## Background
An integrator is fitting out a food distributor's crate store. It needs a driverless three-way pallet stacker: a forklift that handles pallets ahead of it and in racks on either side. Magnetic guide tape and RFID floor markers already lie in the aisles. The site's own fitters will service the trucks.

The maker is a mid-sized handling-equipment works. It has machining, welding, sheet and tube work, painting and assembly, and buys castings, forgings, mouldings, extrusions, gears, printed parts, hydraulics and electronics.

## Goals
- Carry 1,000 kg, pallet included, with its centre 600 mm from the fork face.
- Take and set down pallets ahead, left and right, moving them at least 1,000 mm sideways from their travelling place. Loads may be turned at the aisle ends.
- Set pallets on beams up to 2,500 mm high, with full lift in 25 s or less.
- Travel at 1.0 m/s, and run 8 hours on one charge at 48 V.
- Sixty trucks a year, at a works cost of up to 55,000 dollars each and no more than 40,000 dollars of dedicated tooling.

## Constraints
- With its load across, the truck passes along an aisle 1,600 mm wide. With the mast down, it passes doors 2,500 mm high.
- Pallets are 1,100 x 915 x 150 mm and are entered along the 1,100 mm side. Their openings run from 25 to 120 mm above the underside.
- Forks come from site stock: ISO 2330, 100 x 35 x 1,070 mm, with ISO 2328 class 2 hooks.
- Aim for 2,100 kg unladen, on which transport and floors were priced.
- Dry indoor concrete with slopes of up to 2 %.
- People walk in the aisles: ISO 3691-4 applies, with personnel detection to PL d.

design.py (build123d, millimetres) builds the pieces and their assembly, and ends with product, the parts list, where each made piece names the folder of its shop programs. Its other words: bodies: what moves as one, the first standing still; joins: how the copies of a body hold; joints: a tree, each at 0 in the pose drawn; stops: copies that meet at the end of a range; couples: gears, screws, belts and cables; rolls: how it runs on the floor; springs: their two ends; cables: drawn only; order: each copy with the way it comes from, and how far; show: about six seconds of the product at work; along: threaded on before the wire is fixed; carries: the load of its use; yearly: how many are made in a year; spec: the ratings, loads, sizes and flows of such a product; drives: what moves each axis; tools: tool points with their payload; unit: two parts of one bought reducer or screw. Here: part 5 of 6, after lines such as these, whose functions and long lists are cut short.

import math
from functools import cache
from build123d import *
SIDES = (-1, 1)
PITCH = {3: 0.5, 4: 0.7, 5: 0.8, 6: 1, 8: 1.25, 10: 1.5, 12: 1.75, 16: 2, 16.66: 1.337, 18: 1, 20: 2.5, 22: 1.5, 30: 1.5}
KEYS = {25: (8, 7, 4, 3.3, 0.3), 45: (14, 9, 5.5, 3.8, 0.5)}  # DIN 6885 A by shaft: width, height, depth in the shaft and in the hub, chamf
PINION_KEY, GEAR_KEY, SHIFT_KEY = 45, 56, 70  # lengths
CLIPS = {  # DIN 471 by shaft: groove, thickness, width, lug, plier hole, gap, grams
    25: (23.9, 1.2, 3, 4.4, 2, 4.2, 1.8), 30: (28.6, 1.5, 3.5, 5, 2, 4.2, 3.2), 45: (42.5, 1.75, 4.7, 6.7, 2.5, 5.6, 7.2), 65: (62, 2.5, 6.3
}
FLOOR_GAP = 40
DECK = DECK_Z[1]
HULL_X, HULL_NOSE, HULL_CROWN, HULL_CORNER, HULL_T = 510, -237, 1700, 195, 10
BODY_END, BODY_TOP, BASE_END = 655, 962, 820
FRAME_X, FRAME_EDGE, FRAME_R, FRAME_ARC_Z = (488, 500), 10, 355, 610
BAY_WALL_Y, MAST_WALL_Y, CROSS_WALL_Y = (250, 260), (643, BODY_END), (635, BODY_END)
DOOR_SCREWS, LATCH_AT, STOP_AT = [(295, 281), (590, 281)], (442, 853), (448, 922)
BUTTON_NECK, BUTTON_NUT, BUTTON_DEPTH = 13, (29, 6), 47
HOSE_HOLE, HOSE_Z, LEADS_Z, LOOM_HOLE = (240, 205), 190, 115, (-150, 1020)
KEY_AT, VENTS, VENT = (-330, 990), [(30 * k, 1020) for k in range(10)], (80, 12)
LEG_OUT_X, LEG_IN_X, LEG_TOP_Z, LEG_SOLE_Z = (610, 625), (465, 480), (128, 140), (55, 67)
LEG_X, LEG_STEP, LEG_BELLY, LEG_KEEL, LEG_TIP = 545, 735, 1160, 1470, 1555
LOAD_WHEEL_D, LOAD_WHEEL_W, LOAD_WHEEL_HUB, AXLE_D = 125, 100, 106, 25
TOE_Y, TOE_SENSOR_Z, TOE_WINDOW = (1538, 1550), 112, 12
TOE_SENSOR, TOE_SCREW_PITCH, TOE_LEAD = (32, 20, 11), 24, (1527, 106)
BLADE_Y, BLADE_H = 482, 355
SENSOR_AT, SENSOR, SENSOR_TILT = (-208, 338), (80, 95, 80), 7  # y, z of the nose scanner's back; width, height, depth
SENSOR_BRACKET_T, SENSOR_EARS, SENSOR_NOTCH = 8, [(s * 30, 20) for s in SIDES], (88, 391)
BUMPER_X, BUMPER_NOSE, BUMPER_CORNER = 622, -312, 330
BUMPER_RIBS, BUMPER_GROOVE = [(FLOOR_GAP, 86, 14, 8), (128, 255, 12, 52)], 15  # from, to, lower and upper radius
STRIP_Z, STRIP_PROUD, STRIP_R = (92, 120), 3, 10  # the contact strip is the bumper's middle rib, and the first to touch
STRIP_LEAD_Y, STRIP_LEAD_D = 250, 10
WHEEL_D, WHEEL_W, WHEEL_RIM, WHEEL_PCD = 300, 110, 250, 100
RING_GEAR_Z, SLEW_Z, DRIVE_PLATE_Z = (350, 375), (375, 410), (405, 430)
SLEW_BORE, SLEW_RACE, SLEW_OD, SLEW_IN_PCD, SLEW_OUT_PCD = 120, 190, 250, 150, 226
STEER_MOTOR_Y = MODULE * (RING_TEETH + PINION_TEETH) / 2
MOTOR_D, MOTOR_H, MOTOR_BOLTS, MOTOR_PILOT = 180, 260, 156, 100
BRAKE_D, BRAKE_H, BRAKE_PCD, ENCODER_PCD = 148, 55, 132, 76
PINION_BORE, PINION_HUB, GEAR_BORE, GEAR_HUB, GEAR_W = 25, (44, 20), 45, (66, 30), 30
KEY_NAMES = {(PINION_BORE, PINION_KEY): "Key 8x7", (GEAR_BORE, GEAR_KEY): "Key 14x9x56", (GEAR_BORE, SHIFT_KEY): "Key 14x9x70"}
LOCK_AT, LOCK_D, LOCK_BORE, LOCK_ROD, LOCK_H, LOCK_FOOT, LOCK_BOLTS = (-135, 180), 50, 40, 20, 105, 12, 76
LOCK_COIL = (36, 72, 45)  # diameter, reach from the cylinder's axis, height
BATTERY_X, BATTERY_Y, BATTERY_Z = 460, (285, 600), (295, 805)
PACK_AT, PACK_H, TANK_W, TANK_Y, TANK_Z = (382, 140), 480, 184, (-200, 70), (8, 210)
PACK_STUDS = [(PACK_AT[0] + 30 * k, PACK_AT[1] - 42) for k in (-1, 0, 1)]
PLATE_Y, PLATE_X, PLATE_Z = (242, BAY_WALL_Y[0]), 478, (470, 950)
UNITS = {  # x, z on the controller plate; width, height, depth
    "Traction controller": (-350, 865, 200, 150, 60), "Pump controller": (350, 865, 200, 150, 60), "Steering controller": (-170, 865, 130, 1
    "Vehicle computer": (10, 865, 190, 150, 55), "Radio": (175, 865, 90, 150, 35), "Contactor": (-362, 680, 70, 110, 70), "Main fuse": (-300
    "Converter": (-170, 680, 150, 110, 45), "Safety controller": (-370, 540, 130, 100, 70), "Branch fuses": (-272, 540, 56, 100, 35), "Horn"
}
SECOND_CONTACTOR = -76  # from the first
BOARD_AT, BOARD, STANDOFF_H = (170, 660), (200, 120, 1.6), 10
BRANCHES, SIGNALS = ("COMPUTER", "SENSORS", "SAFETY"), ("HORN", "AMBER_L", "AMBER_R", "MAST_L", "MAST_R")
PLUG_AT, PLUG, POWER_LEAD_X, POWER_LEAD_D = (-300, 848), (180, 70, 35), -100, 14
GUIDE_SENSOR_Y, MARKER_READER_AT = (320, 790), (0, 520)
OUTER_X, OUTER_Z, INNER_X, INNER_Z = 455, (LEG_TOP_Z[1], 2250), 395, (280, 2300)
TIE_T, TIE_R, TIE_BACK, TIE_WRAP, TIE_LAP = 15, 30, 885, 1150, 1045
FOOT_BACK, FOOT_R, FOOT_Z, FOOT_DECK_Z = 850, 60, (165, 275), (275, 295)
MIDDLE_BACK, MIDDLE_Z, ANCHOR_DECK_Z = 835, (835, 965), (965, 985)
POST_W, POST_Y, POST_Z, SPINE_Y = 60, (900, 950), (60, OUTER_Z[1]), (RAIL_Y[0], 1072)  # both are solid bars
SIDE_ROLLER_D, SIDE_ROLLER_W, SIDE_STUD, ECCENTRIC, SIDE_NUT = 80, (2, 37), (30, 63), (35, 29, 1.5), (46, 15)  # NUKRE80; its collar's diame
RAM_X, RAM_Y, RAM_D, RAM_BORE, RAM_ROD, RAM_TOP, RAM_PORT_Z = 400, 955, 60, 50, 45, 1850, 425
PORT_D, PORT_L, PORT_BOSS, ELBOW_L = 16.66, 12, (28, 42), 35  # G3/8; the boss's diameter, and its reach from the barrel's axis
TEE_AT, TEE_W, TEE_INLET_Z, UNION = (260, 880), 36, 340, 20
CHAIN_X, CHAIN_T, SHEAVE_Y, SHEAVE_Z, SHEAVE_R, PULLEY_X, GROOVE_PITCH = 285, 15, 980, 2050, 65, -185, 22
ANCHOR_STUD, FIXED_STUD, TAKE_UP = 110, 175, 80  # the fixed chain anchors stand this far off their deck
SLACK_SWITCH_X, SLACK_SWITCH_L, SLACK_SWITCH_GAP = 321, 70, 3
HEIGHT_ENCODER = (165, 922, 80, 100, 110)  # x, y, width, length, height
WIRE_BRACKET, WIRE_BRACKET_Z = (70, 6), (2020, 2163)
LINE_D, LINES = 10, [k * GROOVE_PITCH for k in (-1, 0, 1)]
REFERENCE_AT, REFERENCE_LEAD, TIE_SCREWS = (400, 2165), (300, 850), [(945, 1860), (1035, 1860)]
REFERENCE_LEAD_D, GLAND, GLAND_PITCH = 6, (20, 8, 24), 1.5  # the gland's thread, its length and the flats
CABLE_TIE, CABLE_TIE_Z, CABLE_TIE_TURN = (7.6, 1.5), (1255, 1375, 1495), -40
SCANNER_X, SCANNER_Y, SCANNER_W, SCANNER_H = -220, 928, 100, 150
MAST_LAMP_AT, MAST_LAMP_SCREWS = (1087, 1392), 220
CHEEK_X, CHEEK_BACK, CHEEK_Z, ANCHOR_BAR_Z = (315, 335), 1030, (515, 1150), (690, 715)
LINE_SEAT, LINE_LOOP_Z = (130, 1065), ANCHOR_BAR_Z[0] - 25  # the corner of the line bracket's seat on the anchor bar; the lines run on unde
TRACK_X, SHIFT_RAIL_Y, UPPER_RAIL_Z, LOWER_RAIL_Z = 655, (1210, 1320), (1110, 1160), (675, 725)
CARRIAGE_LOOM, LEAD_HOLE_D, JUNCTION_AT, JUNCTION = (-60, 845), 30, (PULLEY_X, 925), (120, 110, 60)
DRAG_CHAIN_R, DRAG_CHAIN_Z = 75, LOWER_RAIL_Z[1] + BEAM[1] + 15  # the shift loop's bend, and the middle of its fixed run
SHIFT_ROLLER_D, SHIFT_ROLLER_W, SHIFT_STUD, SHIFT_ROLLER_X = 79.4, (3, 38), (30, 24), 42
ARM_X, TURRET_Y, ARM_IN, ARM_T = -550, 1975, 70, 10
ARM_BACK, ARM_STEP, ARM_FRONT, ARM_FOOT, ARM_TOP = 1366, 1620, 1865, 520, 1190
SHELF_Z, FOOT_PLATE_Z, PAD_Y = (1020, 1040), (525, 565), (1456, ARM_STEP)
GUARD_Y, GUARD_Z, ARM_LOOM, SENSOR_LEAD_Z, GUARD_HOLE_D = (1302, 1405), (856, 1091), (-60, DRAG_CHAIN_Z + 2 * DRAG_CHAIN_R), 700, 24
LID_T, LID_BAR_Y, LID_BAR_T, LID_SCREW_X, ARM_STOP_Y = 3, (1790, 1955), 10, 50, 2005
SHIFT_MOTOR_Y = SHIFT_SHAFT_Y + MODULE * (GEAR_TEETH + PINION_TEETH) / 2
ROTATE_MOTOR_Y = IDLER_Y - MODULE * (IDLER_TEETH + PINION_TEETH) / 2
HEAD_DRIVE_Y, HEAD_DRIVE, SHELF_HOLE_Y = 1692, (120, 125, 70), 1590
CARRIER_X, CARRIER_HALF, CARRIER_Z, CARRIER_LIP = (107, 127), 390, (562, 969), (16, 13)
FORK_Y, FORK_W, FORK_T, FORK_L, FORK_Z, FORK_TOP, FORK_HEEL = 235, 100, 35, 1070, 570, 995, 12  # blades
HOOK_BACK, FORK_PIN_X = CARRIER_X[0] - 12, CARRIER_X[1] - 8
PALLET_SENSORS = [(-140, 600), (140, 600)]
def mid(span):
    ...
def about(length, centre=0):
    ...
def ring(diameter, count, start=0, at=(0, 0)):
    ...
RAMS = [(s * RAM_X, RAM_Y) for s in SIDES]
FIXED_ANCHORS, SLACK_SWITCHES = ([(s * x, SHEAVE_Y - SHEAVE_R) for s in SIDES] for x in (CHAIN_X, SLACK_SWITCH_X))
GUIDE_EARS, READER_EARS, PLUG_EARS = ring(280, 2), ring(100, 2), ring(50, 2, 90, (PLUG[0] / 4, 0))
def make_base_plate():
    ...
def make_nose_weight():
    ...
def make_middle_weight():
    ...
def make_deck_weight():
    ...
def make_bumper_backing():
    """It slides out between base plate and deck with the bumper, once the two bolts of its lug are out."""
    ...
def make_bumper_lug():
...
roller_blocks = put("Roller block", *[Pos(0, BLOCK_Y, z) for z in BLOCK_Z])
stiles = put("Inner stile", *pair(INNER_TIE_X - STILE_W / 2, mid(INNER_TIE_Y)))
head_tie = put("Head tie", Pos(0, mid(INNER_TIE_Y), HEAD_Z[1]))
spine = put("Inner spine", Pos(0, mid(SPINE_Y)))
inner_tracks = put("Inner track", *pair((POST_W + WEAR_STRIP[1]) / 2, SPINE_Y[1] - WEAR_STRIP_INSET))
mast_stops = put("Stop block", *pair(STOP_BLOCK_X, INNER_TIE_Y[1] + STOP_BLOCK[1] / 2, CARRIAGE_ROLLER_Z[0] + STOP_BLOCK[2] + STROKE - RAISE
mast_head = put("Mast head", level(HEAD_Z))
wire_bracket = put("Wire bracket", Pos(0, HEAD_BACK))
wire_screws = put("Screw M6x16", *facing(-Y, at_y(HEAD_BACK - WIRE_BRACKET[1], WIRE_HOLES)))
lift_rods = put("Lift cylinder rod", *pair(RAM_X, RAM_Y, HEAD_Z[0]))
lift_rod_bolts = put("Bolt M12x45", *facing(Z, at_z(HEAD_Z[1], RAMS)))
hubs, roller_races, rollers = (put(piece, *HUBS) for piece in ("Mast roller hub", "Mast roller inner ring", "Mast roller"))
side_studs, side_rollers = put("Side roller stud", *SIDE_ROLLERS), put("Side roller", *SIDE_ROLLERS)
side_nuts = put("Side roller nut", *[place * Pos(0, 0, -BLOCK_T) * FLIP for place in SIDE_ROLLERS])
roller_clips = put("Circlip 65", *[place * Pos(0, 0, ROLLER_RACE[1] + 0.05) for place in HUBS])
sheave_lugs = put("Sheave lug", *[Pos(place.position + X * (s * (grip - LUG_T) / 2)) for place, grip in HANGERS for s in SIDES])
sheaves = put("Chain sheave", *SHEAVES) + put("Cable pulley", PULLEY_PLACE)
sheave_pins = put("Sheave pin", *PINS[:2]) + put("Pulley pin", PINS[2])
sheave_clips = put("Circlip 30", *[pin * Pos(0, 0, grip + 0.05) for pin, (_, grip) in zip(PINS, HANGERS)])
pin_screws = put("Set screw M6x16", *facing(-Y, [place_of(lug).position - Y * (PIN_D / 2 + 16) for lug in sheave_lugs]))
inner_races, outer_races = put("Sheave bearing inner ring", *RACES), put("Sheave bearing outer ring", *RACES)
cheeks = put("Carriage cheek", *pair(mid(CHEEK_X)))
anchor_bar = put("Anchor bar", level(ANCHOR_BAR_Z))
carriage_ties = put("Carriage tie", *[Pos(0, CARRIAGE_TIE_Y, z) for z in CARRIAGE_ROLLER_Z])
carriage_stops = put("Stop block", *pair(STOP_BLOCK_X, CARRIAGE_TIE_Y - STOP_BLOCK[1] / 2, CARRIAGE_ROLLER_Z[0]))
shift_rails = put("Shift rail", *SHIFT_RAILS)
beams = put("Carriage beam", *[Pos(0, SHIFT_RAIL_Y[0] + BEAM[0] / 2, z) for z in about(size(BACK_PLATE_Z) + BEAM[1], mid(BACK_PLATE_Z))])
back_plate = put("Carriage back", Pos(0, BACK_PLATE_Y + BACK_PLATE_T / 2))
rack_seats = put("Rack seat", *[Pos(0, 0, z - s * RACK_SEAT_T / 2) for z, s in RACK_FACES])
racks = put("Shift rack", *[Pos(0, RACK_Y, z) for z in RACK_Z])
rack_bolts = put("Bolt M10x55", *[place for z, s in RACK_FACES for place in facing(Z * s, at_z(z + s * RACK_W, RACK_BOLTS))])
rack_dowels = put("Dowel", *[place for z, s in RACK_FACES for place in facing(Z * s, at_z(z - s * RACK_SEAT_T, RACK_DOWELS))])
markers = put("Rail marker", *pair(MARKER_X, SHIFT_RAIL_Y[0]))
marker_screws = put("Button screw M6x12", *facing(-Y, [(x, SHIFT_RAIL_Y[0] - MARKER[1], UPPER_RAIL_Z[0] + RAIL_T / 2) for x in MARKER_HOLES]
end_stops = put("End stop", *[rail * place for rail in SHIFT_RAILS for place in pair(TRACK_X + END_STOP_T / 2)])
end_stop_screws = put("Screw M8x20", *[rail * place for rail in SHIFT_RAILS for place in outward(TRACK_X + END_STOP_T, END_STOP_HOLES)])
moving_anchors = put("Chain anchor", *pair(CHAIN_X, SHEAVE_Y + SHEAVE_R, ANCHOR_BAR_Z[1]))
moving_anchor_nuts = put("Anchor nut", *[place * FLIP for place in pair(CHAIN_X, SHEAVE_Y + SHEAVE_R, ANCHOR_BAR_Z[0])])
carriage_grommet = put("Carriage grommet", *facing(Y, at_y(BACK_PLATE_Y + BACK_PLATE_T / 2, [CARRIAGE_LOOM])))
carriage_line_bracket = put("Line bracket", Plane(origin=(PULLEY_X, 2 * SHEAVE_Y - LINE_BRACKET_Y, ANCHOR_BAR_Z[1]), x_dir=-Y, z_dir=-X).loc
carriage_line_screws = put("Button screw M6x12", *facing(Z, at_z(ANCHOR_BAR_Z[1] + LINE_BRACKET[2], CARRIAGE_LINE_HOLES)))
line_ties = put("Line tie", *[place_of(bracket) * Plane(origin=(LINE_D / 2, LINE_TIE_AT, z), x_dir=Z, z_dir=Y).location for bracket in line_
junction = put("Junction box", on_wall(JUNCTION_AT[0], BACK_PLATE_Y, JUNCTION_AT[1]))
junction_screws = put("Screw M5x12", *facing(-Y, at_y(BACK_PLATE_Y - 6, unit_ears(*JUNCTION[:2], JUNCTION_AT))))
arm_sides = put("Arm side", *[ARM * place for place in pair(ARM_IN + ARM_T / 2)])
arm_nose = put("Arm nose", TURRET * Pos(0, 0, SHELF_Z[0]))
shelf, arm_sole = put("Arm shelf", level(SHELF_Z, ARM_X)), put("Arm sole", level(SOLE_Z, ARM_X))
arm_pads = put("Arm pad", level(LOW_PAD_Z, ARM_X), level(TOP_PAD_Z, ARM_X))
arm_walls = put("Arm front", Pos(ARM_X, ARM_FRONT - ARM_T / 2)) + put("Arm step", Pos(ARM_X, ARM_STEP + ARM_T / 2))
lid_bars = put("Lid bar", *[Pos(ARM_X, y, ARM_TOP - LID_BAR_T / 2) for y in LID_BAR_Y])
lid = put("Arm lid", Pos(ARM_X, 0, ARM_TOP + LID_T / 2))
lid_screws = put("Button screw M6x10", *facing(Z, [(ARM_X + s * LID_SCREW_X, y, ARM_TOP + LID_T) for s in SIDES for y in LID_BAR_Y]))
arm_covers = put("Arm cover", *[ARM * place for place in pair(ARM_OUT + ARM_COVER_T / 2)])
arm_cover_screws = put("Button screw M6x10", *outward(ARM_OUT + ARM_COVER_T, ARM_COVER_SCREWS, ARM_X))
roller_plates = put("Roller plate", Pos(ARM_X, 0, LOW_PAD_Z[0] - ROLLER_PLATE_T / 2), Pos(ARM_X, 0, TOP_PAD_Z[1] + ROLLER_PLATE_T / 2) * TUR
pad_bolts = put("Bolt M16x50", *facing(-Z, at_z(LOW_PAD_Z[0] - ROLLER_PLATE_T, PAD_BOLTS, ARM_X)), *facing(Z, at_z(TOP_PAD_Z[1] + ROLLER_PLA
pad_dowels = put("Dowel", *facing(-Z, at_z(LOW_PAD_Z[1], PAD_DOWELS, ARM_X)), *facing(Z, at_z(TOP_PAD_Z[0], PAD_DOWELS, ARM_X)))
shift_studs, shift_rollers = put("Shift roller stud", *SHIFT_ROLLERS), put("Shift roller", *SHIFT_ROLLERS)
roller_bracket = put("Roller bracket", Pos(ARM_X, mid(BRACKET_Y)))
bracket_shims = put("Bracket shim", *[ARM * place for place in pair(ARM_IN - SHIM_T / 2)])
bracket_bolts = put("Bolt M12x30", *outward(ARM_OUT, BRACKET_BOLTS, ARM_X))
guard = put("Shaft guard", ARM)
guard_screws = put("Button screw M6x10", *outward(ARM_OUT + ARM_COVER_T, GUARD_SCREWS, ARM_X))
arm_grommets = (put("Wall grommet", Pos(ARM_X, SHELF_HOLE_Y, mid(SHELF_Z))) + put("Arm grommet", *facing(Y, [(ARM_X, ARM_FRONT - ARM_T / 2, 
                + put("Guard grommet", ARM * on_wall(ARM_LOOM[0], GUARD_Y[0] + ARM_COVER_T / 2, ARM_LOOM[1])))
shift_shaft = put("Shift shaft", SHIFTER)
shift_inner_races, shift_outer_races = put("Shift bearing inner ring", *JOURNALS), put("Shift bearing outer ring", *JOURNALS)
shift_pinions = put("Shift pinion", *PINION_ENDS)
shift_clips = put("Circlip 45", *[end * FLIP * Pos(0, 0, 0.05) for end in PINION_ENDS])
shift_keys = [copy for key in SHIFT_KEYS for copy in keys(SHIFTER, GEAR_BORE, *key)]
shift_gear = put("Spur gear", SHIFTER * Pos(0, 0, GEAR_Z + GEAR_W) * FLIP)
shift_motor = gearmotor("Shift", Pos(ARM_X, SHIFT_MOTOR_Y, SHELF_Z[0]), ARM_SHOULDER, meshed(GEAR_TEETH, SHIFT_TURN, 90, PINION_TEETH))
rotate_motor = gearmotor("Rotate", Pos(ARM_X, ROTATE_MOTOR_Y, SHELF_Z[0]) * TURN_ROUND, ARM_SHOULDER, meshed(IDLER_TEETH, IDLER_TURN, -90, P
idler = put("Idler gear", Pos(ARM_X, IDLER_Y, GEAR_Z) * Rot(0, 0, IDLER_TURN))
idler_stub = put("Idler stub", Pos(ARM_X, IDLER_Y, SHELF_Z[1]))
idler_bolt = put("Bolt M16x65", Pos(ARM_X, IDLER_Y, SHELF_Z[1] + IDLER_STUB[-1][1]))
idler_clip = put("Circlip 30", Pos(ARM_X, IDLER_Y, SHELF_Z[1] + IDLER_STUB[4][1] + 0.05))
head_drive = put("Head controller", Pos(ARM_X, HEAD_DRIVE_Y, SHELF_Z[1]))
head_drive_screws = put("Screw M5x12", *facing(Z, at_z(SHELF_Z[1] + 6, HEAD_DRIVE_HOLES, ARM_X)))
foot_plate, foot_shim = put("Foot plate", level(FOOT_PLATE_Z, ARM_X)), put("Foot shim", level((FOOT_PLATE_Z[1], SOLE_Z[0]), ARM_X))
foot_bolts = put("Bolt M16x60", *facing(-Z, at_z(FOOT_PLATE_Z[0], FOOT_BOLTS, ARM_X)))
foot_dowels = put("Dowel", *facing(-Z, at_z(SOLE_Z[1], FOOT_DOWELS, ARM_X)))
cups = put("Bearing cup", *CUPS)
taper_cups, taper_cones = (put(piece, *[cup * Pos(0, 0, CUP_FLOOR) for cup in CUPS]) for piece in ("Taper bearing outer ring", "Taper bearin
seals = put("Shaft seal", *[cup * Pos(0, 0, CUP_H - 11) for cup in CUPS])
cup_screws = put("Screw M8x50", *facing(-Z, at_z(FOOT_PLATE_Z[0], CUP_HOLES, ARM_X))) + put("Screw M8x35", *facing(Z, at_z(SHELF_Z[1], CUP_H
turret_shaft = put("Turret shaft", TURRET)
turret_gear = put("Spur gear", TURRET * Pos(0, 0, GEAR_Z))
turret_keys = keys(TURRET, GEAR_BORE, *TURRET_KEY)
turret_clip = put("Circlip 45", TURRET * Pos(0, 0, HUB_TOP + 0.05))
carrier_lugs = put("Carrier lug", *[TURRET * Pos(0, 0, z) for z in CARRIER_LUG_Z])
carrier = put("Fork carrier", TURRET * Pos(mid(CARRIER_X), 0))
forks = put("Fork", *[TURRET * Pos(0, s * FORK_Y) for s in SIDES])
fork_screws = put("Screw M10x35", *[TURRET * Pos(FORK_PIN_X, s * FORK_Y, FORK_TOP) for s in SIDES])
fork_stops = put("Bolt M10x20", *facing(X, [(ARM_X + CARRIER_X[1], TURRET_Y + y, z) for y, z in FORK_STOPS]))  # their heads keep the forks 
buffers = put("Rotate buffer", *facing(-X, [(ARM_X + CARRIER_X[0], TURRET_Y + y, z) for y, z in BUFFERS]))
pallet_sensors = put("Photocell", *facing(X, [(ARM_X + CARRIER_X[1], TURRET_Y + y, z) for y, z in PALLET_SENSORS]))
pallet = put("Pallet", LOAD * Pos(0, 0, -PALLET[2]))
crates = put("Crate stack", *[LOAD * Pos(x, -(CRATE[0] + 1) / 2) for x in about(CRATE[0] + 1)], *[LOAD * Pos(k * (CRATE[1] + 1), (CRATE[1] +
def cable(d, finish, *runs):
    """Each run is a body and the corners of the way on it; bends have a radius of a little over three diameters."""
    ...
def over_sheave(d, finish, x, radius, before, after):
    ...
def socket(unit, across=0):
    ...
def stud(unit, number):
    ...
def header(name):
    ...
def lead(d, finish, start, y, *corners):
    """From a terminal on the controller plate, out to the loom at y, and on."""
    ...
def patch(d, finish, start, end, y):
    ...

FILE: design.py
def to_mast(start, y, across, up):
    """Over the bay wall and the battery, and out through the mast wall."""
    x, z = LOOM_HOLE[0] + across, LOOM_HOLE[1] + up
    return "chassis", start, (start[0], y, start[2]), (x, y, z - 60), (x, BAY_WALL_Y[0], z), (x, BODY_END + 90, z)


def below_deck(d, start, across, z, *corners):
    x = across - HOSE_HOLE[0]
    return lead(d, GREY, start, 130, (x - 20, 130, 490), (x, HOSE_HOLE[1], 360), (x, HOSE_HOLE[1], z), *corners)


def along_channel(d, start, across, up, y, *corners):
    """Between the counterweights as far as y, and on."""
    z = LEADS_Z + up
    return below_deck(d, start, across + up / 2, z, (across, HOSE_HOLE[1], z), (across, y, z), *corners)


def to_roof(start, *corners):
    return lead(5, GREY, start, 140, (start[0], 140, PLATE_Z[1] + 30), *corners)


RED, BLACK, ORANGE, GREY, YELLOW = "red rubber", "black rubber", "orange rubber", "grey rubber", "#a89a62 plastic"
YELLOW_ZINC = "brass"
PLUG_Y, ON_BARREL = BAY_WALL_Y[1] + PLUG[2] / 2, ring(2 * TIED_LEAD[0], 1, CABLE_TIE_TURN, RAMS[1])[0]
SHIFT_LOOM_Y, DRIVE_REAR = mid(SHIFT_RAIL_Y) + 5, HEAD_DRIVE_Y - HEAD_DRIVE[1] / 2 + 15
JUNCTION_FOOT = JUNCTION_AT[1] - JUNCTION[1] / 2 + 15


def to_head_drive(across, along=0):
    x = ARM_X + across
    return (x, SHELF_HOLE_Y + along, 970), (x, SHELF_HOLE_Y + along, 1090), (x, DRIVE_REAR, 1090)

# Rails: 48 V, 240 Ah from the battery, 200 A with every drive at its rating and 265 A at the traction peak, through a 350 A plug, a 250 A fuse and two 300 A contactors in series on 50 mm2; neither pole touches the frame.
# Branch fuses: 10 A to the converter, and behind the contactors 30 A to the steering and 40 A to the head. The key switch starts the converter: 24 V, 10 A through the distribution board.
# Traction motor (60 A): traction controller, three 16 mm2 leads; its brake (1.7 A) and encoder: that controller's socket. Pump motor (100 A) and lowering valve (1 A): pump controller.
# Steering gearmotor (10 A) with its absolute encoder: steering controller, one hybrid cable. Shift (10 A) and rotate (15 A) gearmotors with brakes and encoders: head controller, one hybrid cable each.
# The head controller takes 48 V, CAN and the stop loop over the mast pulley, the junction box and the shift loop.
# Guide sensors, marker reader, height encoder, touch panel and radio with its dipole: vehicle computer. Five of its outputs switch the horn and the four lamps, each by a transistor on the board.
# Three stop buttons, bumper strip, both scanners and both slack chain switches: safety controller, two channels. Each channel feeds the coil of one contactor and reads its mirror contact, so a welded one bars the next start.
# Either contactor cuts all drives, and the brakes and the lowering valve close. A third output works the fuse block's relay, which precharges the controllers through its resistor before the contactors close.
# A fourth (0.8 A) holds the suspension lock open, only while the forks, laden or not, are low, turned aside and drawn in: otherwise the springs would help a load that is shifted out to tip the truck.
# The lock's lead also brings back the switch of its valve. Until that shows the valve shut, the safety controller bars lifting, shifting and turning.
# Should the valve open while the forks are out of their travelling place, it opens the contactors, which stops lowering and travel too.
# A slack chain shuts the lowering valve, and bars every move but lifting until both chains are taut again.
# The nose scanner's plane falls from 310 mm to 200 mm at 0.9 m and to 75 mm at its field's end, 1.9 m ahead, so it finds a person who lies there. Laden, the truck stops from 1 m/s in 0.7 m, delay included.
CABLES = [
    *[over_sheave(CHAIN_T, "blackened steel", s * CHAIN_X, SHEAVE_R + 0.2,  # leaf chains BL534, 15.875 pitch
                  (f"anchor {k + 1}", *[(s * CHAIN_X, SHEAVE_Y - SHEAVE_R, ANCHOR_DECK_Z[1] + TAKE_UP + z) for z in (45, 90)]),
                  ("carriage", *[(s * CHAIN_X, SHEAVE_Y + SHEAVE_R, ANCHOR_BAR_Z[1] + z) for z in (90, 45)])) for k, s in enumerate(SIDES)],
    cable(18, BLACK, ("chassis", *at_z(DECK + 240, [(x, PACK_AT[1] + 25) for x in (PACK_AT[0] - 90, HOSE_HOLE[0] - 12)]), (*HOSE_HOLE, 340), *at_z(HOSE_Z, [HOSE_HOLE, (0, HOSE_HOLE[1]), (0, 730)]),
                      *at_z(TEE_INLET_Z, [(0, 730), (TEE_AT[0], 730), (TEE_AT[0], TEE_AT[1] - TEE_W / 2 - UNION)]))),  # lift hose DN10
    *[cable(12, YELLOW_ZINC, ("chassis", *at_z(RAM_PORT_Z, [(TEE_AT[0] + s * (TEE_W / 2 + UNION), TEE_AT[1]), (s * (RAM_X - ELBOW_L), TEE_AT[1])]))) for s in SIDES],  # steel pipes 12 x 1.5
    *[cable(POWER_LEAD_D, finish, ("chassis", (-375, y, BATTERY_Z[1] - 48), *at_z(PLUG_AT[1] + up, [(-375, y), (-466, y), (-466, PLUG_Y), (PLUG_AT[0] - PLUG[0] / 2, PLUG_Y)])))
      for finish, up, y in ((RED, 17, 408), (BLACK, -17, 560))],
    *[lead(POWER_LEAD_D, finish, start, y, (POWER_LEAD_X - up, y, 985), *at_y(PLUG_Y, [(POWER_LEAD_X - up, 985), *[(x, PLUG_AT[1] + up) for x in (POWER_LEAD_X - up, PLUG_AT[0] + PLUG[0] / 2)]]))
      for finish, start, y, up in ((RED, socket("Main fuse", -6), 110, 17), (BLACK, stud("Traction controller", 4), 94, -17))],
    patch(POWER_LEAD_D, RED, socket("Main fuse", 6), socket("Contactor", SECOND_CONTACTOR + 18), 114),
    patch(POWER_LEAD_D, RED, socket("Contactor", SECOND_CONTACTOR - 18), socket("Contactor", 17), 98),
    *[patch(POWER_LEAD_D, RED, socket("Contactor", -17), stud(unit, 0), y) for unit, y in (("Traction controller", 114), ("Pump controller", 108))],
    patch(POWER_LEAD_D, BLACK, stud("Traction controller", 4), stud("Pump controller", 4), 122),
    *[patch(9, finish, start, socket("Branch fuses", across), y)
      for finish, start, across, y in ((RED, socket("Contactor"), -18, 125), (RED, socket("Main fuse"), -9, 150), (BLACK, stud("Traction controller", 4), 0, 135))],
    patch(7, BLACK, socket("Branch fuses", 6), socket("Steering controller", -15), 128),
    patch(7, BLACK, socket("Branch fuses", 12), socket("Converter", -15), 155),
    to_roof(socket("Converter"), (KEY_AT[0], 400, KEY_AT[1]), (KEY_AT[0], MAST_WALL_Y[0] - BUTTON_DEPTH, KEY_AT[1])),
    *[lead(10, ORANGE, stud("Traction controller", k + 2), 120, (-165, 22 * k, 705), (-165, 22 * k, 635), (-120, 22 * k, 635)) for k in (-1, 0, 1)],
    *[lead(10, ORANGE, stud("Pump controller", k + 1), 135, (x, y, 827), (x, y, DECK + PACK_H + 18)) for k, (x, y) in enumerate(PACK_STUDS)],
    lead(6, GREY, socket("Traction controller", -10), 60, (-150, 0, BRAKE_Z + 35), (-BRAKE_D / 2, 0, BRAKE_Z + 35)),
    lead(6, GREY, socket("Traction controller", 10), 70, (-120, 0, BRAKE_Z + BRAKE_H + 22), (-29, 0, BRAKE_Z + BRAKE_H + 22)),
    lead(9, ORANGE, socket("Steering controller", 15), 140, (-140, 140, PLATE_TOP + 190), (-90, STEER_MOTOR_Y, PLATE_TOP + 190), (-62, STEER_MOTOR_Y, PLATE_TOP + 190)),
    lead(5, GREY, socket("Pump controller", 15), 40, (PACK_AT[0], 40, 600), (PACK_AT[0], 40, DECK + 259)),
    *[patch(5, GREY, socket(a, 20), socket(b, -20), 142) for a, b in (("Safety controller", "Traction controller"), ("Traction controller", "Steering controller"),
                                                                      ("Steering controller", "Vehicle computer"), ("Vehicle computer", "Radio"), ("Radio", "Pump controller"))],  # CAN
    lead(6, BLACK, socket("Converter", 15), 160, (-80, 160, 730), (60, 160, 730), (header("+24V")[0], 160, header("+24V")[2]), header("+24V")),
    *[patch(6, BLACK, header(name), socket("Vehicle computer", across), 150) for name, across in (("COMPUTER", -4), ("CONTROL", 2))],
    *[lead(5, GREY, header(name), 165, (90, 165, 745), (-90, 140, 745), (end[0], 140, end[2]), end)
      for name, end in (("SENSORS", socket("Safety controller", 10)), ("SAFETY", socket("Safety controller")), ("HORN", socket("Horn")))],
    *[patch(5, GREY, socket("Safety controller", across / 4), socket("Contactor", across + 7), 135) for across in (0, SECOND_CONTACTOR)],  # coil and mirror contact
    patch(5, GREY, socket("Safety controller", 23), socket("Branch fuses", -4), 138),  # coil of the precharge relay
    *[to_roof(socket("Safety controller", 5 * s - 10), (s * 300, 300, PLATE_Z[1] + 30), (s * 400, *STOP_AT), (s * (FRAME_X[0] - BUTTON_DEPTH), *STOP_AT)) for s in SIDES],
    *[lead(5, GREY, header(name), 100, (s * 250, 100, 860), lamp_plane(s).offset(-60).origin, lamp_plane(s).offset(1).origin) for s, name in zip(SIDES, SIGNALS[1:3])],
    lead(6, GREY, socket("Vehicle computer", 8), 145, (CRADLE_PLACE * Pos(0, 0, -70)).position, CRADLE_PLACE.position),
    to_roof(socket("Radio"), on_roof(0, BLADE_Y).offset(-70).origin, on_roof(0, BLADE_Y).origin),
    lead(5, GREY, socket("Safety controller", -20), -60, (-200, -165, 440), *[(SENSOR_PLACE * Pos(-SENSOR[0] / 2 - x, 20, 4)).position for x in (40, 0)]),
    lead(5, GREY, socket("Safety controller", 21), 112, (-270, 112, 470), *[(x, LOCK_AT[1] - LOCK_COIL[1] + 14, DECK + LOCK_COIL[2]) for x in (-270, LOCK_AT[0] - LOCK_COIL[0] / 2)]),
    below_deck(5, socket("Safety controller", 15), -22, HOSE_Z, *at_y(STRIP_LEAD_Y, [(-300, HOSE_Z), (30 - HULL_X, HOSE_Z), (30 - HULL_X, mid(STRIP_Z)), (BUMPER_GROOVE - BUMPER_X, mid(STRIP_Z))])),
    along_channel(6, socket("Safety controller", 18), 0, 12, BASE_END + 10, *[(SCANNER_X, y, FOOT_DECK_Z[0] - SCANNER_H + 15) for y in (BASE_END + 10, SCANNER_Y - SCANNER_W / 2)]),
    *[cable(5, GREY, (*to_mast(socket("Safety controller", 2 * s - 8), 122, 16 * s - 2, 11), *[(x, y, LOOM_HOLE[1] + 20) for y in (MIDDLE_BACK - 40, at)], (x, at, DISC_Z + SLACK_SWITCH_GAP + SLACK_SWITCH_L)))
      for s, (x, at) in zip(SIDES, SLACK_SWITCHES)],
    *[along_channel(5, socket("Vehicle computer", up - 10), 0, up, y, (0, y, FLOOR_GAP)) for up, y in ((-12, GUIDE_SENSOR_Y[0]), (-6, MARKER_READER_AT[1]), (0, GUIDE_SENSOR_Y[1]))],
    *[along_channel(4, socket("Vehicle computer", -8), 12 * s, 0, BASE_END + 20,
                    (s * (LEG_IN_X[0] - 10), BASE_END + 20, TOE_LEAD[1]), *[(s * x, *TOE_LEAD) for x in (LEG_IN_X[0] - 10, LEG_IN_X[1] + 3)],
                    *[(s * (LEG_X - x), TOE_Y[0] - 4, TOE_SENSOR_Z) for x in (LOAD_WHEEL_W / 2, TOE_SENSOR[0] / 2)]) for s in SIDES],
    *[cable(5, BLACK, (*to_mast(header(name), 105, 8 * s, 20), (s * (OUTER_X + 4), TIE_BACK - 20, LOOM_HOLE[1]), (s * (OUTER_X + 4), 1060, LOOM_HOLE[1]), (s * (OUTER_X + 4), 1060, MAST_LAMP_AT[1] - 125)))
      for s, name in zip(SIDES, SIGNALS[3:])],
    cable(REFERENCE_LEAD_D, BLACK,
          (*to_mast(socket("Vehicle computer", 17), 130, 10, -20), (RAM_X, MIDDLE_BACK, LOOM_HOLE[1]), *[(*ON_BARREL, z) for z in (LOOM_HOLE[1], 1700)], *[(*REFERENCE_LEAD, z) for z in (1730, 2050)],
           *at_y(REFERENCE_LEAD[1], [(495, 2050), (495, 2130)]), *[(REFERENCE_AT[0], POST_Y[0] - y, REFERENCE_AT[1]) for y in (55, 24)])),
    cable(5, BLACK, (*to_mast(socket("Vehicle computer", 14), 140, 0, -20), (HEIGHT_ENCODER[0], 850, LOOM_HOLE[1]), (HEIGHT_ENCODER[0], HEIGHT_ENCODER[1] - 35, LOOM_HOLE[1]))),
    cable(1, "steel", ("chassis", *[(*HEIGHT_ENCODER[:2], ANCHOR_DECK_Z[1] + HEIGHT_ENCODER[4] + z) for z in (12, 45)]),
          ("inner mast", *[(*HEIGHT_ENCODER[:2], WIRE_BRACKET_Z[0] - z) for z in (30, 0)])),  # the draw wire, out by 2.12 m at full lift
    *[over_sheave(LINE_D, YELLOW, x, SHEAVE_R + 0.2, (*to_mast(start, 115, 14 * k, 0), (x, SHEAVE_Y - SHEAVE_R, LOOM_HOLE[1]), (x, SHEAVE_Y - SHEAVE_R, 1700)),
                  ("carriage", (x, SHEAVE_Y + SHEAVE_R, 830), (x, SHEAVE_Y + SHEAVE_R, LINE_LOOP_Z), (x, BACK_PLATE_Y - 40, LINE_LOOP_Z), (x, BACK_PLATE_Y - 40, JUNCTION_FOOT)))
      for k, start in ((-1, socket("Branch fuses", 18)), (0, socket("Safety controller", 5)), (1, socket("Steering controller"))) for x in [PULLEY_X + k * GROOVE_PITCH]],
    cable(12, BLACK,
          ("carriage", *at_y(BACK_PLATE_Y - 45, [(JUNCTION_AT[0] + JUNCTION[0] / 2 - 2, JUNCTION_AT[1]), (CARRIAGE_LOOM[0], JUNCTION_AT[1]), CARRIAGE_LOOM]),
           *at_y(SHIFT_LOOM_Y, [CARRIAGE_LOOM, *[(CARRIAGE_LOOM[0] + x, DRAG_CHAIN_Z) for x in (45, 65)]])),
          ("arm", (ARM_X, SHIFT_LOOM_Y, ARM_LOOM[1]), *[(ARM_X + ARM_LOOM[0], y, ARM_LOOM[1]) for y in (SHIFT_LOOM_Y, SHELF_HOLE_Y - 30)], *to_head_drive(-13))),
    cable(9, ORANGE, ("arm", (ARM_X, SHIFT_MOTOR_Y + 62, SHELF_Z[0] - 190), (ARM_X, SHELF_HOLE_Y - 10, SHELF_Z[0] - 190), *to_head_drive(2, -12))),
    cable(9, ORANGE, ("arm", (ARM_X, ROTATE_MOTOR_Y - 62, SHELF_Z[0] - 190), (ARM_X, SHELF_HOLE_Y + 40, SHELF_Z[0] - 190), *to_head_drive(13, 2))),
    cable(5, GREY, ("arm", (ARM_X, ARM_STOP_Y - 19, ARM_TOP - 35), (ARM_X, HEAD_DRIVE_Y, ARM_TOP - 35), (ARM_X, HEAD_DRIVE_Y, SHELF_Z[1] + HEAD_DRIVE[2] + 12))),
    *[cable(4, GREY, ("forks", (ARM_X + CARRIER_X[0] - 3, TURRET_Y + y, z + 9), (ARM_X + CARRIER_X[0] - 3, TURRET_Y + y, 690), (ARM_X + 55, TURRET_Y - 20, 720), (ARM_X + 55, TURRET_Y - 20, 800)),
            ("arm", (ARM_X + y / 35, ARM_FRONT + 20, SENSOR_LEAD_Z), (ARM_X + y / 35, ARM_STEP + 40, SENSOR_LEAD_Z), *to_head_drive(y / 35, 16))) for y, z in PALLET_SENSORS],
]

# ---------------------------------------------------------------- what each piece is
S235, S355, C45, CRMO = "mild steel S235", "structural steel S355", "steel C45", "alloy steel 42CrMo4"
SALMON, SLATE, CRIMSON, ZINC, OILED = "#ee8a62 paint", "#3c4a56 paint", "#b01e2c paint", "zinc steel", "blackened steel"


def made(material, finish, *names):
    return {name: {"folder": name.lower().replace(" ", "_"), "material": material, "finish": finish} for name in names}


def thread(d, span, points=((0, 0),), male=False, pitch=None):
    return [{"male": male, "d": d, "pitch": pitch or PITCH[d], "from": [x, y, span[0]], "to": [x, y, span[1]]} for x, y in points]


def bought(title, material, finish, parts, **more):
    """The parts of one unit: name and grams, or name and (grams, threads)."""
    return {name: {"bought": title, "material": material, "finish": finish, **more, **({"grams": data[0], "threads": data[1]} if isinstance(data, tuple) else {"grams": data})}
            for name, data in parts.items()}


PORT_THREAD = {"male": False, "d": PORT_D, "pitch": PITCH[PORT_D], **{end: [0, y - PORT_BOSS[1], RAM_PORT_Z - FOOT_DECK_Z[1]] for end, y in (("from", 0), ("to", PORT_L + 3))}}
NECK_THREAD, NUT_THREAD = thread(22, (-2, -BUTTON_NECK), male=True), thread(22, (0, BUTTON_NUT[1]))
STANDARDS = {"Bolt": "ISO4017", "Screw": "ISO4762", "Button screw": "ISO7380", "Set screw": "ISO4026"}
PIECES = {
    **made(S235, SALMON, "Base plate", "Bumper backing", "Cross wall", "Deck", "Side frame", "Bay wall", "Cover tab", "Roof tab", "Sill", "Sill end", "Battery guide",
           "Nose weight", "Middle weight", "Deck weight", "Bumper lug", "Sensor bracket", "Button plate"),
    **made(S355, SALMON, "Mast wall", "Mast ear", "Leg gusset", "Outer leg plate", "Inner leg plate", "Leg top", "Leg sole", "Leg toe", "Mast lug", "Mast seat", "Rocker plate"),
    **made(S235, SLATE, "End stop", "Arm nose", "Arm front", "Arm step", "Lid bar", "Arm lid", "Arm cover", "Shaft guard"),
    **made(S355, SLATE, "Outer rail", "Inner rail", "Foot tie", "Middle tie", "Upper tie", "Top tie", "Foot deck", "Anchor deck", "Trunnion boss", "Inner tie", "Mast head", "Sheave lug",
           "Carriage cheek", "Anchor bar", "Shift rail", "Carriage beam", "Carriage back", "Arm side", "Arm shelf", "Arm sole", "Arm pad", "Roller plate", "Foot plate", "Turret shaft", "Carrier lug", "Fork carrier", "Drive plate",
           "Guide sleeve", "Inner stile", "Head tie", "Rack seat", "Roller bracket", "Upper flange", "Top flange", "Centre post", "Post stay", "Post block", "Inner spine", "Roller tie", "Roller block", "Carriage tie", "Stop block"),
    **made("wear steel 450 HB", "steel", "Outer track", "Inner track"),
    **made(S235, YELLOW_ZINC, "Wire bracket", "Line bracket", "Rail marker"),
    **made(S235, ZINC, "Keeper plate", "Battery retainer", "Spring cap", "Stop tube", "Anchor sleeve", "Anchor disc"),
    **made(S235, CRIMSON, "Battery door"),
    **made(C45, OILED, "Bearing cup", "Chain sheave", "Cable pulley"),
    **made(CRMO, OILED, "Load axle", "Rocker pin", "Sheave pin", "Pulley pin", "Idler stub", "Ring gear", "Shift rack"),
    **made("case-hardening steel 16MnCr5", OILED, "Shift shaft", "Motor pinion", "Shift pinion", "Spur gear", "Idler gear"),
    **made("hardened shaft steel", "ground steel", "Guide rod"),
    **made("spring steel", OILED, "Drive spring", "Slack spring", "Mast shim", "Foot shim", "Bracket shim"),
    **made("phosphor bronze", "bronze", "Guide bush"),
    **made("aluminium 5052-H32", "aluminium", "Controller plate"),
    **made("ABS", "#b01e2c plastic", "Skirt", "Drive cover", "Top cover"),
    **made("ABS", "#2c2c30 plastic", "Hood"),
    **made("ABS", "#d8d8d4 plastic", "Panel bezel"),
    **made("PA12", "#2c2c30 plastic", "Display cradle", "Aerial pad"),
    **made("PA12", "#b01e2c plastic", "Blade aerial"),
    **made("resin", "#ffa318 plastic", "Left lamp lens", "Right lamp lens"),
    **made("foam", "#26292c rubber", "Bumper"),
    **made("FR4", "green plastic", "Distribution board"),

    **{name: {"bought": f"{STANDARDS[kind]} {code}"} for name in PLACES for kind, _, code in [name.rpartition(" ")] if kind in STANDARDS},
    "Tapping screw": {"bought": "TAPPING 4.2x13"},
    "Long tapping screw": {"bought": "TAPPING 4.2x25"},
    "Anchor nut": {"bought": "ISO7040 M16"},
    "Lock nut": {"bought": "ISO4035 M16"},
    "Washer M6": {"bought": "ISO7089 M6"},
    **{name: {"bought": f"open rubber grommet for a {hole} mm hole in {wall} mm plate", "material": "rubber EPDM", "finish": BLACK} for name, (hole, wall) in GROMMETS.items()},
    **{f"Circlip {d}": {"bought": f"shaft circlip DIN 471 {d} x {thick}, groove {groove} x {thick + 0.1:g}", "material": "spring steel", "finish": OILED, "grams": grams}
       for d, (groove, thick, *_, grams) in CLIPS.items()},
    **{name: {"bought": f"parallel key DIN6885 A {KEYS[shaft][0]} x {KEYS[shaft][1]} x {length}, tempered steel 42CrMo4", "material": CRMO, "finish": "bright steel"}
       for (shaft, length), name in KEY_NAMES.items()},
    **bought("hardened dowel pin 12 m6 x 40, steel, ISO 8734", "hardened steel, 60 HRC", "ground steel", {"Dowel": 35.5}),
    **bought("forged and tempered fork arm ISO 2330, 100 x 35 x 1070, hooks ISO 2328 class 2", CRMO, CRIMSON, {"Fork": (38500, thread(10, (FORK_TOP, CARRIER_Z[1]), [(FORK_PIN_X, 0)]))}),
    **bought("rubber stop buffer 75 x 25, stud M12 x 18", "rubber NBR", BLACK, {"Rotate buffer": (260, thread(12, (0, -18), male=True))}),
    **bought("polyurethane load wheel 125 x 100 on two 6305 bearings, 1600 kg", "polyurethane on steel", "#30302e plastic", {"Load wheel": 4500, "Load wheel bearings": 600}),
    **bought("flanged composite bush 25 x 28 x 11.5, flange 35", "steel", "steel", {"Rocker bush": 15}),
    **bought("heavy swivel castor, top plate 175 x 140, 150 x 80 polyurethane, 1200 kg", "steel", ZINC, {"Castor plate": 2300, "Castor fork": 3000, "Castor wheel": 3700}),
    **bought("drive wheel 300 x 110, polyurethane on iron, five bolts on PCD 100", "polyurethane on cast iron", "#30302e plastic", {"Drive wheel": 16000}),
    **bought("upright drive gearbox, helical and bevel reducer 25:1, oil filled, with taper rollers and lip seals", "ductile iron", "dark grey paint",
             {"Gearbox case": (21000, thread(10, (RING_GEAR_Z[0], 332), ring(SLEW_IN_PCD, 8))), "Gearbox wheel shaft": (5400, thread(12, (15, 31.8), ring(WHEEL_PCD, 5))),
              "Gearbox layshaft": 3100, "Gearbox input pinion": 500}),
    **bought("sealed crossed roller slewing bearing 120 x 250 x 35", "bearing steel", "ground steel",
             {"Slewing inner ring": 3700, "Slewing outer ring": (5400, thread(10, (SLEW_Z[1], SLEW_Z[0] + 2), ring(SLEW_OUT_PCD, 8, 22.5)))}),
    **bought("AC traction motor 48 V 2 kW, 1600 rpm, 12 N m", "steel", "dark grey paint",
             {"Traction stator": (21000, thread(6, (MOTOR_H, MOTOR_H - 18), ring(BRAKE_PCD, 3, 90))), "Traction rotor": 10000}),
    **bought("spring-applied brake 27 N m, 24 V, splined hub, 148 x 55", "steel", ZINC, {"Brake body": (3785, thread(4, (BRAKE_H, BRAKE_H - 10), ring(ENCODER_PCD, 2))), "Brake disc": 415}),
    **bought("incremental encoder 58 mm, 1024 lines, 24 V", "aluminium", "black paint", {"Motor encoder": 200}),
    **bought("hydraulic locking cylinder 40/20 x 24, 15 kN, with solenoid valve 24 V 18 W, normally shut, and position switch on the valve", "steel", ZINC,
             {"Suspension lock": 1800, "Suspension lock rod": (420, thread(12, (0, -25)))}),
    **{name: part for job, watts, gearing, grams in (("Steering", 400, "60:1, 65 N m", 7000), ("Shift", 400, "75:1, 80 N m, brake", 7000), ("Rotate", 600, "200:1, 260 N m, brake", 8000)) for name, part in bought(
        f"planetary gear motor 48 V {watts} W, 3000 rpm, {gearing}, absolute encoder", "steel", "silver paint", {f"{job} gearmotor": grams, f"{job} gearmotor shaft": 600}).items()},
    **bought("single-acting hydraulic lift cylinder, plunger 45 x 1450, 160 bar", "steel", SLATE, {"Lift cylinder barrel": (11500, thread(12, (0, 20)) + [PORT_THREAD])}),
    **bought("single-acting hydraulic lift cylinder, plunger 45 x 1450, 160 bar", "steel", "chrome", {"Lift cylinder rod": (19500, thread(12, (0, -25)))}),
    **bought("hydraulic power pack 48 V 4 kW, 16 l/min, relief 140 bar, with 10 l tank, filter, check and lowering valves", "steel", "grey paint", {"Hydraulic power pack": 47000}),
    **bought("hydraulic tee block G3/8 with lowering flow regulator and unions", "steel", YELLOW_ZINC, {"Oil tee": 1600}),
    **bought("adjustable stud elbow G3/8 for 12 mm pipe, with hose-burst valve", "steel", YELLOW_ZINC, {"Pipe elbow": (150, thread(PORT_D, (0, -PORT_L), male=True))}),
    **bought("leaf chain anchor bolt M16 for BL534", "steel", ZINC, {"Chain anchor": (340, thread(16, (-2, -ANCHOR_STUD), male=True))}),
    **bought("leaf chain anchor bolt M16 x 175 for BL534", "steel", ZINC, {"Long chain anchor": (440, thread(16, (-2, -FIXED_STUD), male=True))}),
    **bought("sealed mast roller bearing 65 x 119.4 x 34", "bearing steel", "ground steel", {"Mast roller": 1700, "Mast roller inner ring": 250}),
    **bought("weld-on mast roller hub 65", S355, "ground steel", {"Mast roller hub": 1050}),
    **bought("sealed eccentric stud track roller bearing NUKRE80, 80 x 35, stud M30 x 1.5, 69 kN dynamic, 98 kN static", "bearing steel", "ground steel",
             {"Side roller": 850, "Side roller stud": (820, thread(SIDE_STUD[0], (-ECCENTRIC[1] - 2, -SIDE_STUD[1]), male=True))}),
    **bought("thin hexagon nut ISO 8675 M30 x 1.5", "steel", ZINC, {"Side roller nut": (130, thread(SIDE_STUD[0], (0, SIDE_NUT[1])))}),
    **bought("sealed sheave roller bearing SL04 5006, 30 x 55 x 34", "bearing steel", "ground steel", {"Sheave bearing outer ring": 190, "Sheave bearing inner ring": 160}),
    **bought("sealed stud track roller bearing 79.4 x 35, stud M30 x 1.5", "bearing steel", "ground steel", {"Shift roller": 780, "Shift roller stud": (750, thread(SHIFT_STUD[0], (0, -SHIFT_STUD[1]), male=True))}),
    **bought("taper roller bearing 30210, 50 x 90 x 21.75", "bearing steel", "ground steel", {"Taper bearing outer ring": 180, "Taper bearing inner ring": 360}),
    **bought("sealed spherical roller bearing BS2-2206-2RS, 30 x 62 x 25", "bearing steel", "ground steel", {"Shift bearing outer ring": 160, "Shift bearing inner ring": 180}),
    **bought("rotary shaft seal 65 x 90 x 10, type A, nbr", "rubber NBR", BLACK, {"Shaft seal": 35}),
    **bought("lead-acid traction battery 48 V 240 Ah, 24 cells in a steel tray", "steel", "black paint", {"Battery": 440000}),
    **bought("battery roller track 920 x 44 x 25", "steel", ZINC, {"Roller track": 2600}),
    **bought("battery plug and socket 350 A, keyed", "PC", "blue plastic", {"Battery plug": 700}),
    **bought("AC motor controller 48 V 200 A, CAN, with brake and valve outputs", "aluminium", "black plastic", {"Traction controller": 2800}),
    **bought("AC pump controller 48 V 200 A, CAN, with valve output", "aluminium", "black plastic", {"Pump controller": 2800}),
    **bought("steering servo controller 48 V 30 A, CAN", "aluminium", "black plastic", {"Steering controller": 1000}),
    **bought("two-axis servo controller 48 V 2 x 30 A, CAN, with brake outputs and sensor inputs", "aluminium", "grey plastic", {"Head controller": 1100}),
    **bought("vehicle computer 24 V 30 W, CAN", "aluminium", "aluminium", {"Vehicle computer": 1500}),
    **bought("wireless LAN client 24 V 5 W", "aluminium", "grey paint", {"Radio": 400}),
    **bought("main contactor 48 V 300 A, coil 24 V with suppressor, mirror contact", "PBT", "black plastic", {"Contactor": 700}),
    **bought("main fuse 250 A in its holder", "PBT", "white plastic", {"Main fuse": 150}),
    **bought("fuse block 58 V with a minus bar and a precharge relay and resistor, 10 A, 30 A and 40 A", "PBT", "black plastic", {"Branch fuses": 180}),
    **bought("DC converter 48 V to 24 V 240 W, with an enable input", "aluminium", "aluminium", {"Converter": 900}),
    **bought("two-channel safety controller 24 V 5 W, PL e, with contactor monitoring", "PC", "yellow plastic", {"Safety controller": 500}),
    **bought("warning chime 24 V 5 W", "ABS", "black plastic", {"Horn": 200}),
    **bought("absolute draw-wire encoder 3 m, CAN, 24 V", "aluminium", "black paint", {"Height encoder": 1100}),
    **bought("junction box with plug terminals, IP65", "aluminium", "dark grey paint", {"Junction box": 500}),
    **bought("brass cable gland M20 x 1.5 for 6 to 12 mm", "brass", "brass", {"Cable gland": (45, thread(GLAND[0], (0, -GLAND[1]), male=True, pitch=GLAND_PITCH))}),
    **bought("cable tie 7.6 x 300, cut to length", "PA6", "#c9c9c4 plastic", {"Cable tie": 3}, flexible=True),
    **bought("cable tie 3.6 x 140, cut to length", "PA6", "#c9c9c4 plastic", {"Line tie": 0.4}, flexible=True),
    **bought("magnetic guide sensor 300 mm, 24 V", "aluminium", "black paint", {"Guide sensor": 450}),
    **bought("RFID floor marker reader 24 V", "PBT", "black plastic", {"Marker reader": 250}),
    **bought("safety laser scanner 24 V 6 W, PL d, 5 m field, 80 x 80 x 95", "aluminium", "black paint", {"Obstacle sensor": (800, thread(5, (0, 10), SENSOR_EARS))}),
    **bought("safety laser scanner 24 V 5 W, PL d, 4 m field", "aluminium", "black paint", {"Load scanner": 1200}),
    **bought("wireless LAN dipole aerial 2.4 and 5 GHz, 12 x 110, with coaxial lead", "ABS", "black plastic", {"Dipole": 15}),
    **bought("photoelectric sensor M18 x 1, 24 V", "brass", "black plastic", {"Photocell": (40, thread(18, (0, -24), male=True))}),
    **bought("flat photoelectric sensor 32 x 20 x 11, 24 V, lead at the side", "PBT", "black plastic", {"Toe photocell": (15, thread(3, (0, -TOE_SENSOR[2]), ring(TOE_SCREW_PITCH, 2)))}),
    **bought("inductive safety switch M18 x 1 x 70, 24 V, PL d, on within 5 mm", "brass", "steel", {"Slack chain switch": (90, thread(18, (0, -SLACK_SWITCH_REACH), male=True))}),
    **bought("emergency stop button for a 22.3 hole in 1 to 5 mm, 40 mm head, twist release, 2 NC", "PA6", "black plastic", {"Stop button body": (14, NECK_THREAD), "Stop button nut": (4, NUT_THREAD), "Stop button contacts": 28}),
    **bought("emergency stop button for a 22.3 hole in 1 to 5 mm, 40 mm head, twist release, 2 NC", "PA6", "red plastic", {"Stop button head": 14}),
    **bought("key switch for a 22.3 hole in 1 to 5 mm, two positions, 1 NO", "PA6", "black plastic",
             {"Key switch body": (12, NECK_THREAD), "Key switch key": 8, "Key switch nut": (4, NUT_THREAD), "Key switch contacts": 18}),
    **bought("screw-in panel latch M8 with a finger pull", "zinc", "chrome", {"Door latch": (110, thread(8, (-2, -14), male=True))}),
    **bought("LED warning lamp 24 V 3 W, 250 x 105", "PC", "black plastic", {"Mast lamp": 350}),
    **bought("LED warning lamp 24 V 3 W, 250 x 105", "PC", "#ff3a24 plastic", {"Mast lamp lens": 80}),
    **bought("potted LED module 24 V 2 W, amber, 40 x 20", "PC", "white plastic", {"LED module": 6}),
    **bought("7 inch touch panel 24 V 5 W", "glass", "#1c1f26 plastic", {"Touch panel": 260}),
    **bought("safety contact edge 28 x 18, PL d, two channels", "rubber EPDM", "#26292c rubber", {"Bumper contact strip": 700}),
    **bought("male-female hexagon standoff M4 x 10 + 6", "brass", "brass", {"Standoff": (3.5, thread(4, (0, -6), male=True) + thread(4, (STANDOFF_H, 2)))}),
    **bought("plastic pallet 1100 x 915 x 150", "HDPE", "#26282c plastic", {"Pallet": 18000}, prop=True),
    **bought("stack of five plastic crates 548 x 365 x 292", "PP", "#17784c plastic", {"Crate stack": 9000}, prop=True),
}

if __name__ == "__main__":
    def copies(piece, shape):
        return [place * shape for place in PLACES[piece]]

    assembly = Compound(children=[
        *copies("Base plate", make_base_plate()),  # Base plate
        *copies("Nose weight", make_nose_weight()),  # Nose weight

        *copies("Middle weight", make_middle_weight()),  # Middle weight
        *copies("Deck weight", make_deck_weight()),  # Deck weight
        *copies("Bumper backing", make_bumper_backing()),  # Bumper backing
        *copies("Bumper lug", make_bumper_lug()),  # Bumper lug
        *copies("Cross wall", make_cross_wall()),  # Cross wall
        *copies("Deck", make_deck()),  # Deck
        *copies("Side frame", make_side_frame()),  # Side frame
        *copies("Bay wall", make_bay_wall()),  # Bay wall
        *copies("Mast wall", make_mast_wall()),  # Mast wall
        *copies("Cover tab", make_cover_tab()),  # Cover tab
        *copies("Roof tab", make_roof_tab()),  # Roof tab
        *copies("Sill", make_sill()),  # Sill
        *copies("Sill end", make_sill_end()),  # Sill end
        *copies("Mast ear", make_mast_ear()),  # Mast ear
        *copies("Leg gusset", make_leg_gusset()),  # Leg gusset
        *copies("Outer leg plate", make_outer_leg_plate()),  # Outer leg plate
        *copies("Inner leg plate", make_inner_leg_plate()),  # Inner leg plate
        *copies("Leg top", make_leg_top()),  # Leg top
        *copies("Leg sole", make_leg_sole()),  # Leg sole
        *copies("Leg toe", make_leg_toe()),  # Leg toe
        *copies("Mast lug", make_mast_lug()),  # Mast lug
        *copies("Mast seat", make_mast_seat()),  # Mast seat
        *copies("Load wheel", make_load_wheel()),  # Load wheel
        *copies("Load wheel bearings", make_inner_ring(AXLE_D, 38, about(LOAD_WHEEL_W), about(LOAD_WHEEL_HUB))),  # Load wheel bearings
        *copies("Load axle", make_load_axle()),  # Load axle
        *copies("Rocker plate", make_rocker_plate()),  # Rocker plate
        *copies("Rocker bush", make_rocker_bush()),  # Rocker bush
        *copies("Rocker pin", make_rocker_pin()),  # Rocker pin
        *copies("Set screw M5x16", make_set_screw(5, 16)),  # Set screw M5x16
        *copies("Toe photocell", make_toe_photocell()),  # Toe photocell
        *copies("Screw M3x20", make_screw("ISO4762", 3, 20)),  # Screw M3x20
        *copies("Keeper plate", make_keeper_plate()),  # Keeper plate
        *copies("Bolt M8x16", make_screw("ISO4017", 8, 16)),  # Bolt M8x16
        *copies("Castor plate", make_castor_plate()),  # Castor plate
        *copies("Castor fork", make_castor_fork()),  # Castor fork
        *copies("Castor wheel", make_castor_wheel()),  # Castor wheel
        *copies("Bolt M10x20", make_screw("ISO4017", 10, 20)),  # Bolt M10x20
        *copies("Guide sensor", make_eared_box(300, 40, 22, GUIDE_EARS, 6)),  # Guide sensor
        *copies("Marker reader", make_eared_box(120, 70, 22, READER_EARS, 6)),  # Marker reader
        *copies("Screw M6x16", make_screw("ISO4762", 6, 16)),  # Screw M6x16
        *copies("Photocell", make_photocell()),  # Photocell
        *copies("Guide rod", make_guide_rod()),  # Guide rod
        *copies("Bolt M16x50", make_screw("ISO4017", 16, 50)),  # Bolt M16x50
        *copies("Stop tube", make_stop_tube()),  # Stop tube
        *copies("Drive spring", make_drive_spring()),  # Drive spring
        *copies("Spring cap", make_spring_cap()),  # Spring cap
        *copies("Drive plate", make_drive_plate()),  # Drive plate
        *copies("Suspension lock", make_suspension_lock()),  # Suspension lock
        *copies("Suspension lock rod", make_suspension_lock_rod()),  # Suspension lock rod
        *copies("Screw M10x25", make_screw("ISO4762", 10, 25)),  # Screw M10x25
        *copies("Guide sleeve", make_guide_sleeve()),  # Guide sleeve
        *copies("Guide bush", make_guide_bush()),  # Guide bush
        *copies("Slewing outer ring", make_slewing_outer_ring()),  # Slewing outer ring
        *copies("Slewing inner ring", make_slewing_inner_ring()),  # Slewing inner ring
        *copies("Screw M10x45", make_screw("ISO4762", 10, 45)),  # Screw M10x45
        *copies("Screw M10x60", make_screw("ISO4762", 10, 60)),  # Screw M10x60
        *copies("Ring gear", make_ring_gear()),  # Ring gear
        *copies("Gearbox case", make_gearbox_case()),  # Gearbox case
        *copies("Gearbox input pinion", make_gearbox_input()),  # Gearbox input pinion
        *copies("Gearbox layshaft", make_gearbox_layshaft()),  # Gearbox layshaft
        *copies("Gearbox wheel shaft", make_gearbox_output()),  # Gearbox wheel shaft
        *copies("Drive wheel", make_drive_wheel()),  # Drive wheel
        *copies("Bolt M12x30", make_screw("ISO4017", 12, 30)),  # Bolt M12x30
        *copies("Traction stator", make_traction_stator()),  # Traction stator
        *copies("Traction rotor", make_traction_rotor()),  # Traction rotor
        *copies("Screw M10x30", make_screw("ISO4762", 10, 30)),  # Screw M10x30
        *copies("Brake body", make_brake_body()),  # Brake body
        *copies("Brake disc", make_brake_disc()),  # Brake disc
        *copies("Screw M6x70", make_screw("ISO4762", 6, 70)),  # Screw M6x70
        *copies("Motor encoder", make_motor_encoder()),  # Motor encoder
        *copies("Screw M4x8", make_screw("ISO4762", 4, 8)),  # Screw M4x8
        *copies("Steering gearmotor", make_gearmotor()),  # Steering gearmotor
        *copies("Steering gearmotor shaft", make_gearmotor_shaft(STEER_SHOULDER)),  # Steering gearmotor shaft
        *copies("Motor pinion", make_motor_pinion()),  # Motor pinion
        *copies("Key 8x7", make_key(PINION_BORE, PINION_KEY)),  # Key 8x7
        *copies("Circlip 25", make_circlip(25)),  # Circlip 25
        *copies("Screw M8x25", make_screw("ISO4762", 8, 25)),  # Screw M8x25
        *copies("Deck grommet", make_grommet(*GROMMETS["Deck grommet"])),  # Deck grommet
        *copies("Loom grommet", make_grommet(*GROMMETS["Loom grommet"])),  # Loom grommet
        *copies("Wall grommet", make_grommet(*GROMMETS["Wall grommet"])),  # Wall grommet
        *copies("Carriage grommet", make_grommet(*GROMMETS["Carriage grommet"])),  # Carriage grommet
        *copies("Arm grommet", make_grommet(*GROMMETS["Arm grommet"])),  # Arm grommet
        *copies("Guard grommet", make_grommet(*GROMMETS["Guard grommet"])),  # Guard grommet
        *copies("Roller track", make_roller_track()),  # Roller track
        *copies("Screw M8x16", make_screw("ISO4762", 8, 16)),  # Screw M8x16
        *copies("Battery guide", make_battery_guide()),  # Battery guide
        *copies("Battery", make_battery()),  # Battery
        *copies("Battery retainer", make_battery_retainer()),  # Battery retainer
        *copies("Battery plug", make_eared_box(*PLUG, PLUG_EARS, 5)),  # Battery plug
        *copies("Screw M5x12", make_screw("ISO4762", 5, 12)),  # Screw M5x12
        *copies("Hydraulic power pack", make_power_pack()),  # Hydraulic power pack
        *copies("Controller plate", make_controller_plate()),  # Controller plate
        *copies("Traction controller", make_unit(*UNITS["Traction controller"][2:])),  # Traction controller
        *copies("Pump controller", make_unit(*UNITS["Pump controller"][2:])),  # Pump controller
        *copies("Steering controller", make_unit(*UNITS["Steering controller"][2:])),  # Steering controller
        *copies("Vehicle computer", make_unit(*UNITS["Vehicle computer"][2:])),  # Vehicle computer
        *copies("Radio", make_unit(*UNITS["Radio"][2:])),  # Radio
        *copies("Contactor", make_unit(*UNITS["Contactor"][2:])),  # Contactor
        *copies("Main fuse", make_unit(*UNITS["Main fuse"][2:])),  # Main fuse
        *copies("Branch fuses", make_unit(*UNITS["Branch fuses"][2:])),  # Branch fuses
        *copies("Converter", make_unit(*UNITS["Converter"][2:])),  # Converter
        *copies("Safety controller", make_unit(*UNITS["Safety controller"][2:])),  # Safety controller
        *copies("Horn", make_unit(*UNITS["Horn"][2:])),  # Horn
        *copies("Standoff", make_standoff()),  # Standoff
        *copies("Distribution board", make_distribution_board()),  # Distribution board
        *copies("Battery door", make_battery_door()),  # Battery door
        *copies("Button screw M6x10", make_screw("ISO7380", 6, 10)),  # Button screw M6x10
        *copies("Door latch", make_door_latch()),  # Door latch
        *copies("Button plate", make_button_plate()),  # Button plate
        *copies("Stop button body", make_button_body(11)),  # Stop button body
        *copies("Stop button nut", make_button_nut()),  # Stop button nut
        *copies("Stop button contacts", make_button_contacts(2)),  # Stop button contacts
        *copies("Stop button head", make_stop_head()),  # Stop button head
        *copies("Key switch body", make_button_body(9)),  # Key switch body
        *copies("Key switch nut", make_button_nut()),  # Key switch nut
        *copies("Key switch contacts", make_button_contacts(1)),  # Key switch contacts
        *copies("Key switch key", make_switch_key()),  # Key switch key
        *copies("Bumper", make_bumper()),  # Bumper
        *copies("Bumper contact strip", make_contact_strip()),  # Bumper contact strip
        *copies("Skirt", make_skirt()),  # Skirt
        *copies("Drive cover", make_drive_cover()),  # Drive cover
        *copies("Top cover", make_top_cover()),  # Top cover
        *copies("Hood", make_hood()),  # Hood
        *copies("Panel bezel", make_panel_bezel()),  # Panel bezel
        *copies("Washer M6", make_washer()),  # Washer M6
        *copies("Button screw M6x12", make_screw("ISO7380", 6, 12)),  # Button screw M6x12
        *copies("Obstacle sensor", make_obstacle_sensor()),  # Obstacle sensor
        *copies("Sensor bracket", make_sensor_bracket()),  # Sensor bracket
        *copies("Screw M5x16", make_screw("ISO4762", 5, 16)),  # Screw M5x16
        *copies("Blade aerial", make_blade_aerial()),  # Blade aerial
        *copies("Dipole", make_dipole()),  # Dipole
        *copies("Aerial pad", make_aerial_pad()),  # Aerial pad
        *copies("Long tapping screw", make_screw("TAPPING", 4.2, 25)),  # Long tapping screw
        *copies("Tapping screw", make_screw("TAPPING", 4.2, 13)),  # Tapping screw
        *copies("Display cradle", make_display_cradle()),  # Display cradle
        *copies("Touch panel", make_display()),  # Touch panel
        *copies("Left lamp lens", make_left_lamp_lens()),  # Left lamp lens
        *copies("Right lamp lens", make_right_lamp_lens()),  # Right lamp lens
        *copies("LED module", make_led_module()),  # LED module
        *copies("Outer rail", make_outer_rail()),  # Outer rail
        *copies("Outer track", make_outer_track()),  # Outer track
        *copies("Foot tie", make_foot_tie()),  # Foot tie
        *copies("Middle tie", make_middle_tie()),  # Middle tie
        *copies("Upper tie", make_upper_tie()),  # Upper tie
        *copies("Top tie", make_top_tie()),  # Top tie
        *copies("Foot deck", make_foot_deck()),  # Foot deck
        *copies("Anchor deck", make_anchor_deck()),  # Anchor deck
        *copies("Upper flange", make_upper_flange()),  # Upper flange
        *copies("Top flange", make_top_flange()),  # Top flange
        *copies("Centre post", make_centre_post()),  # Centre post
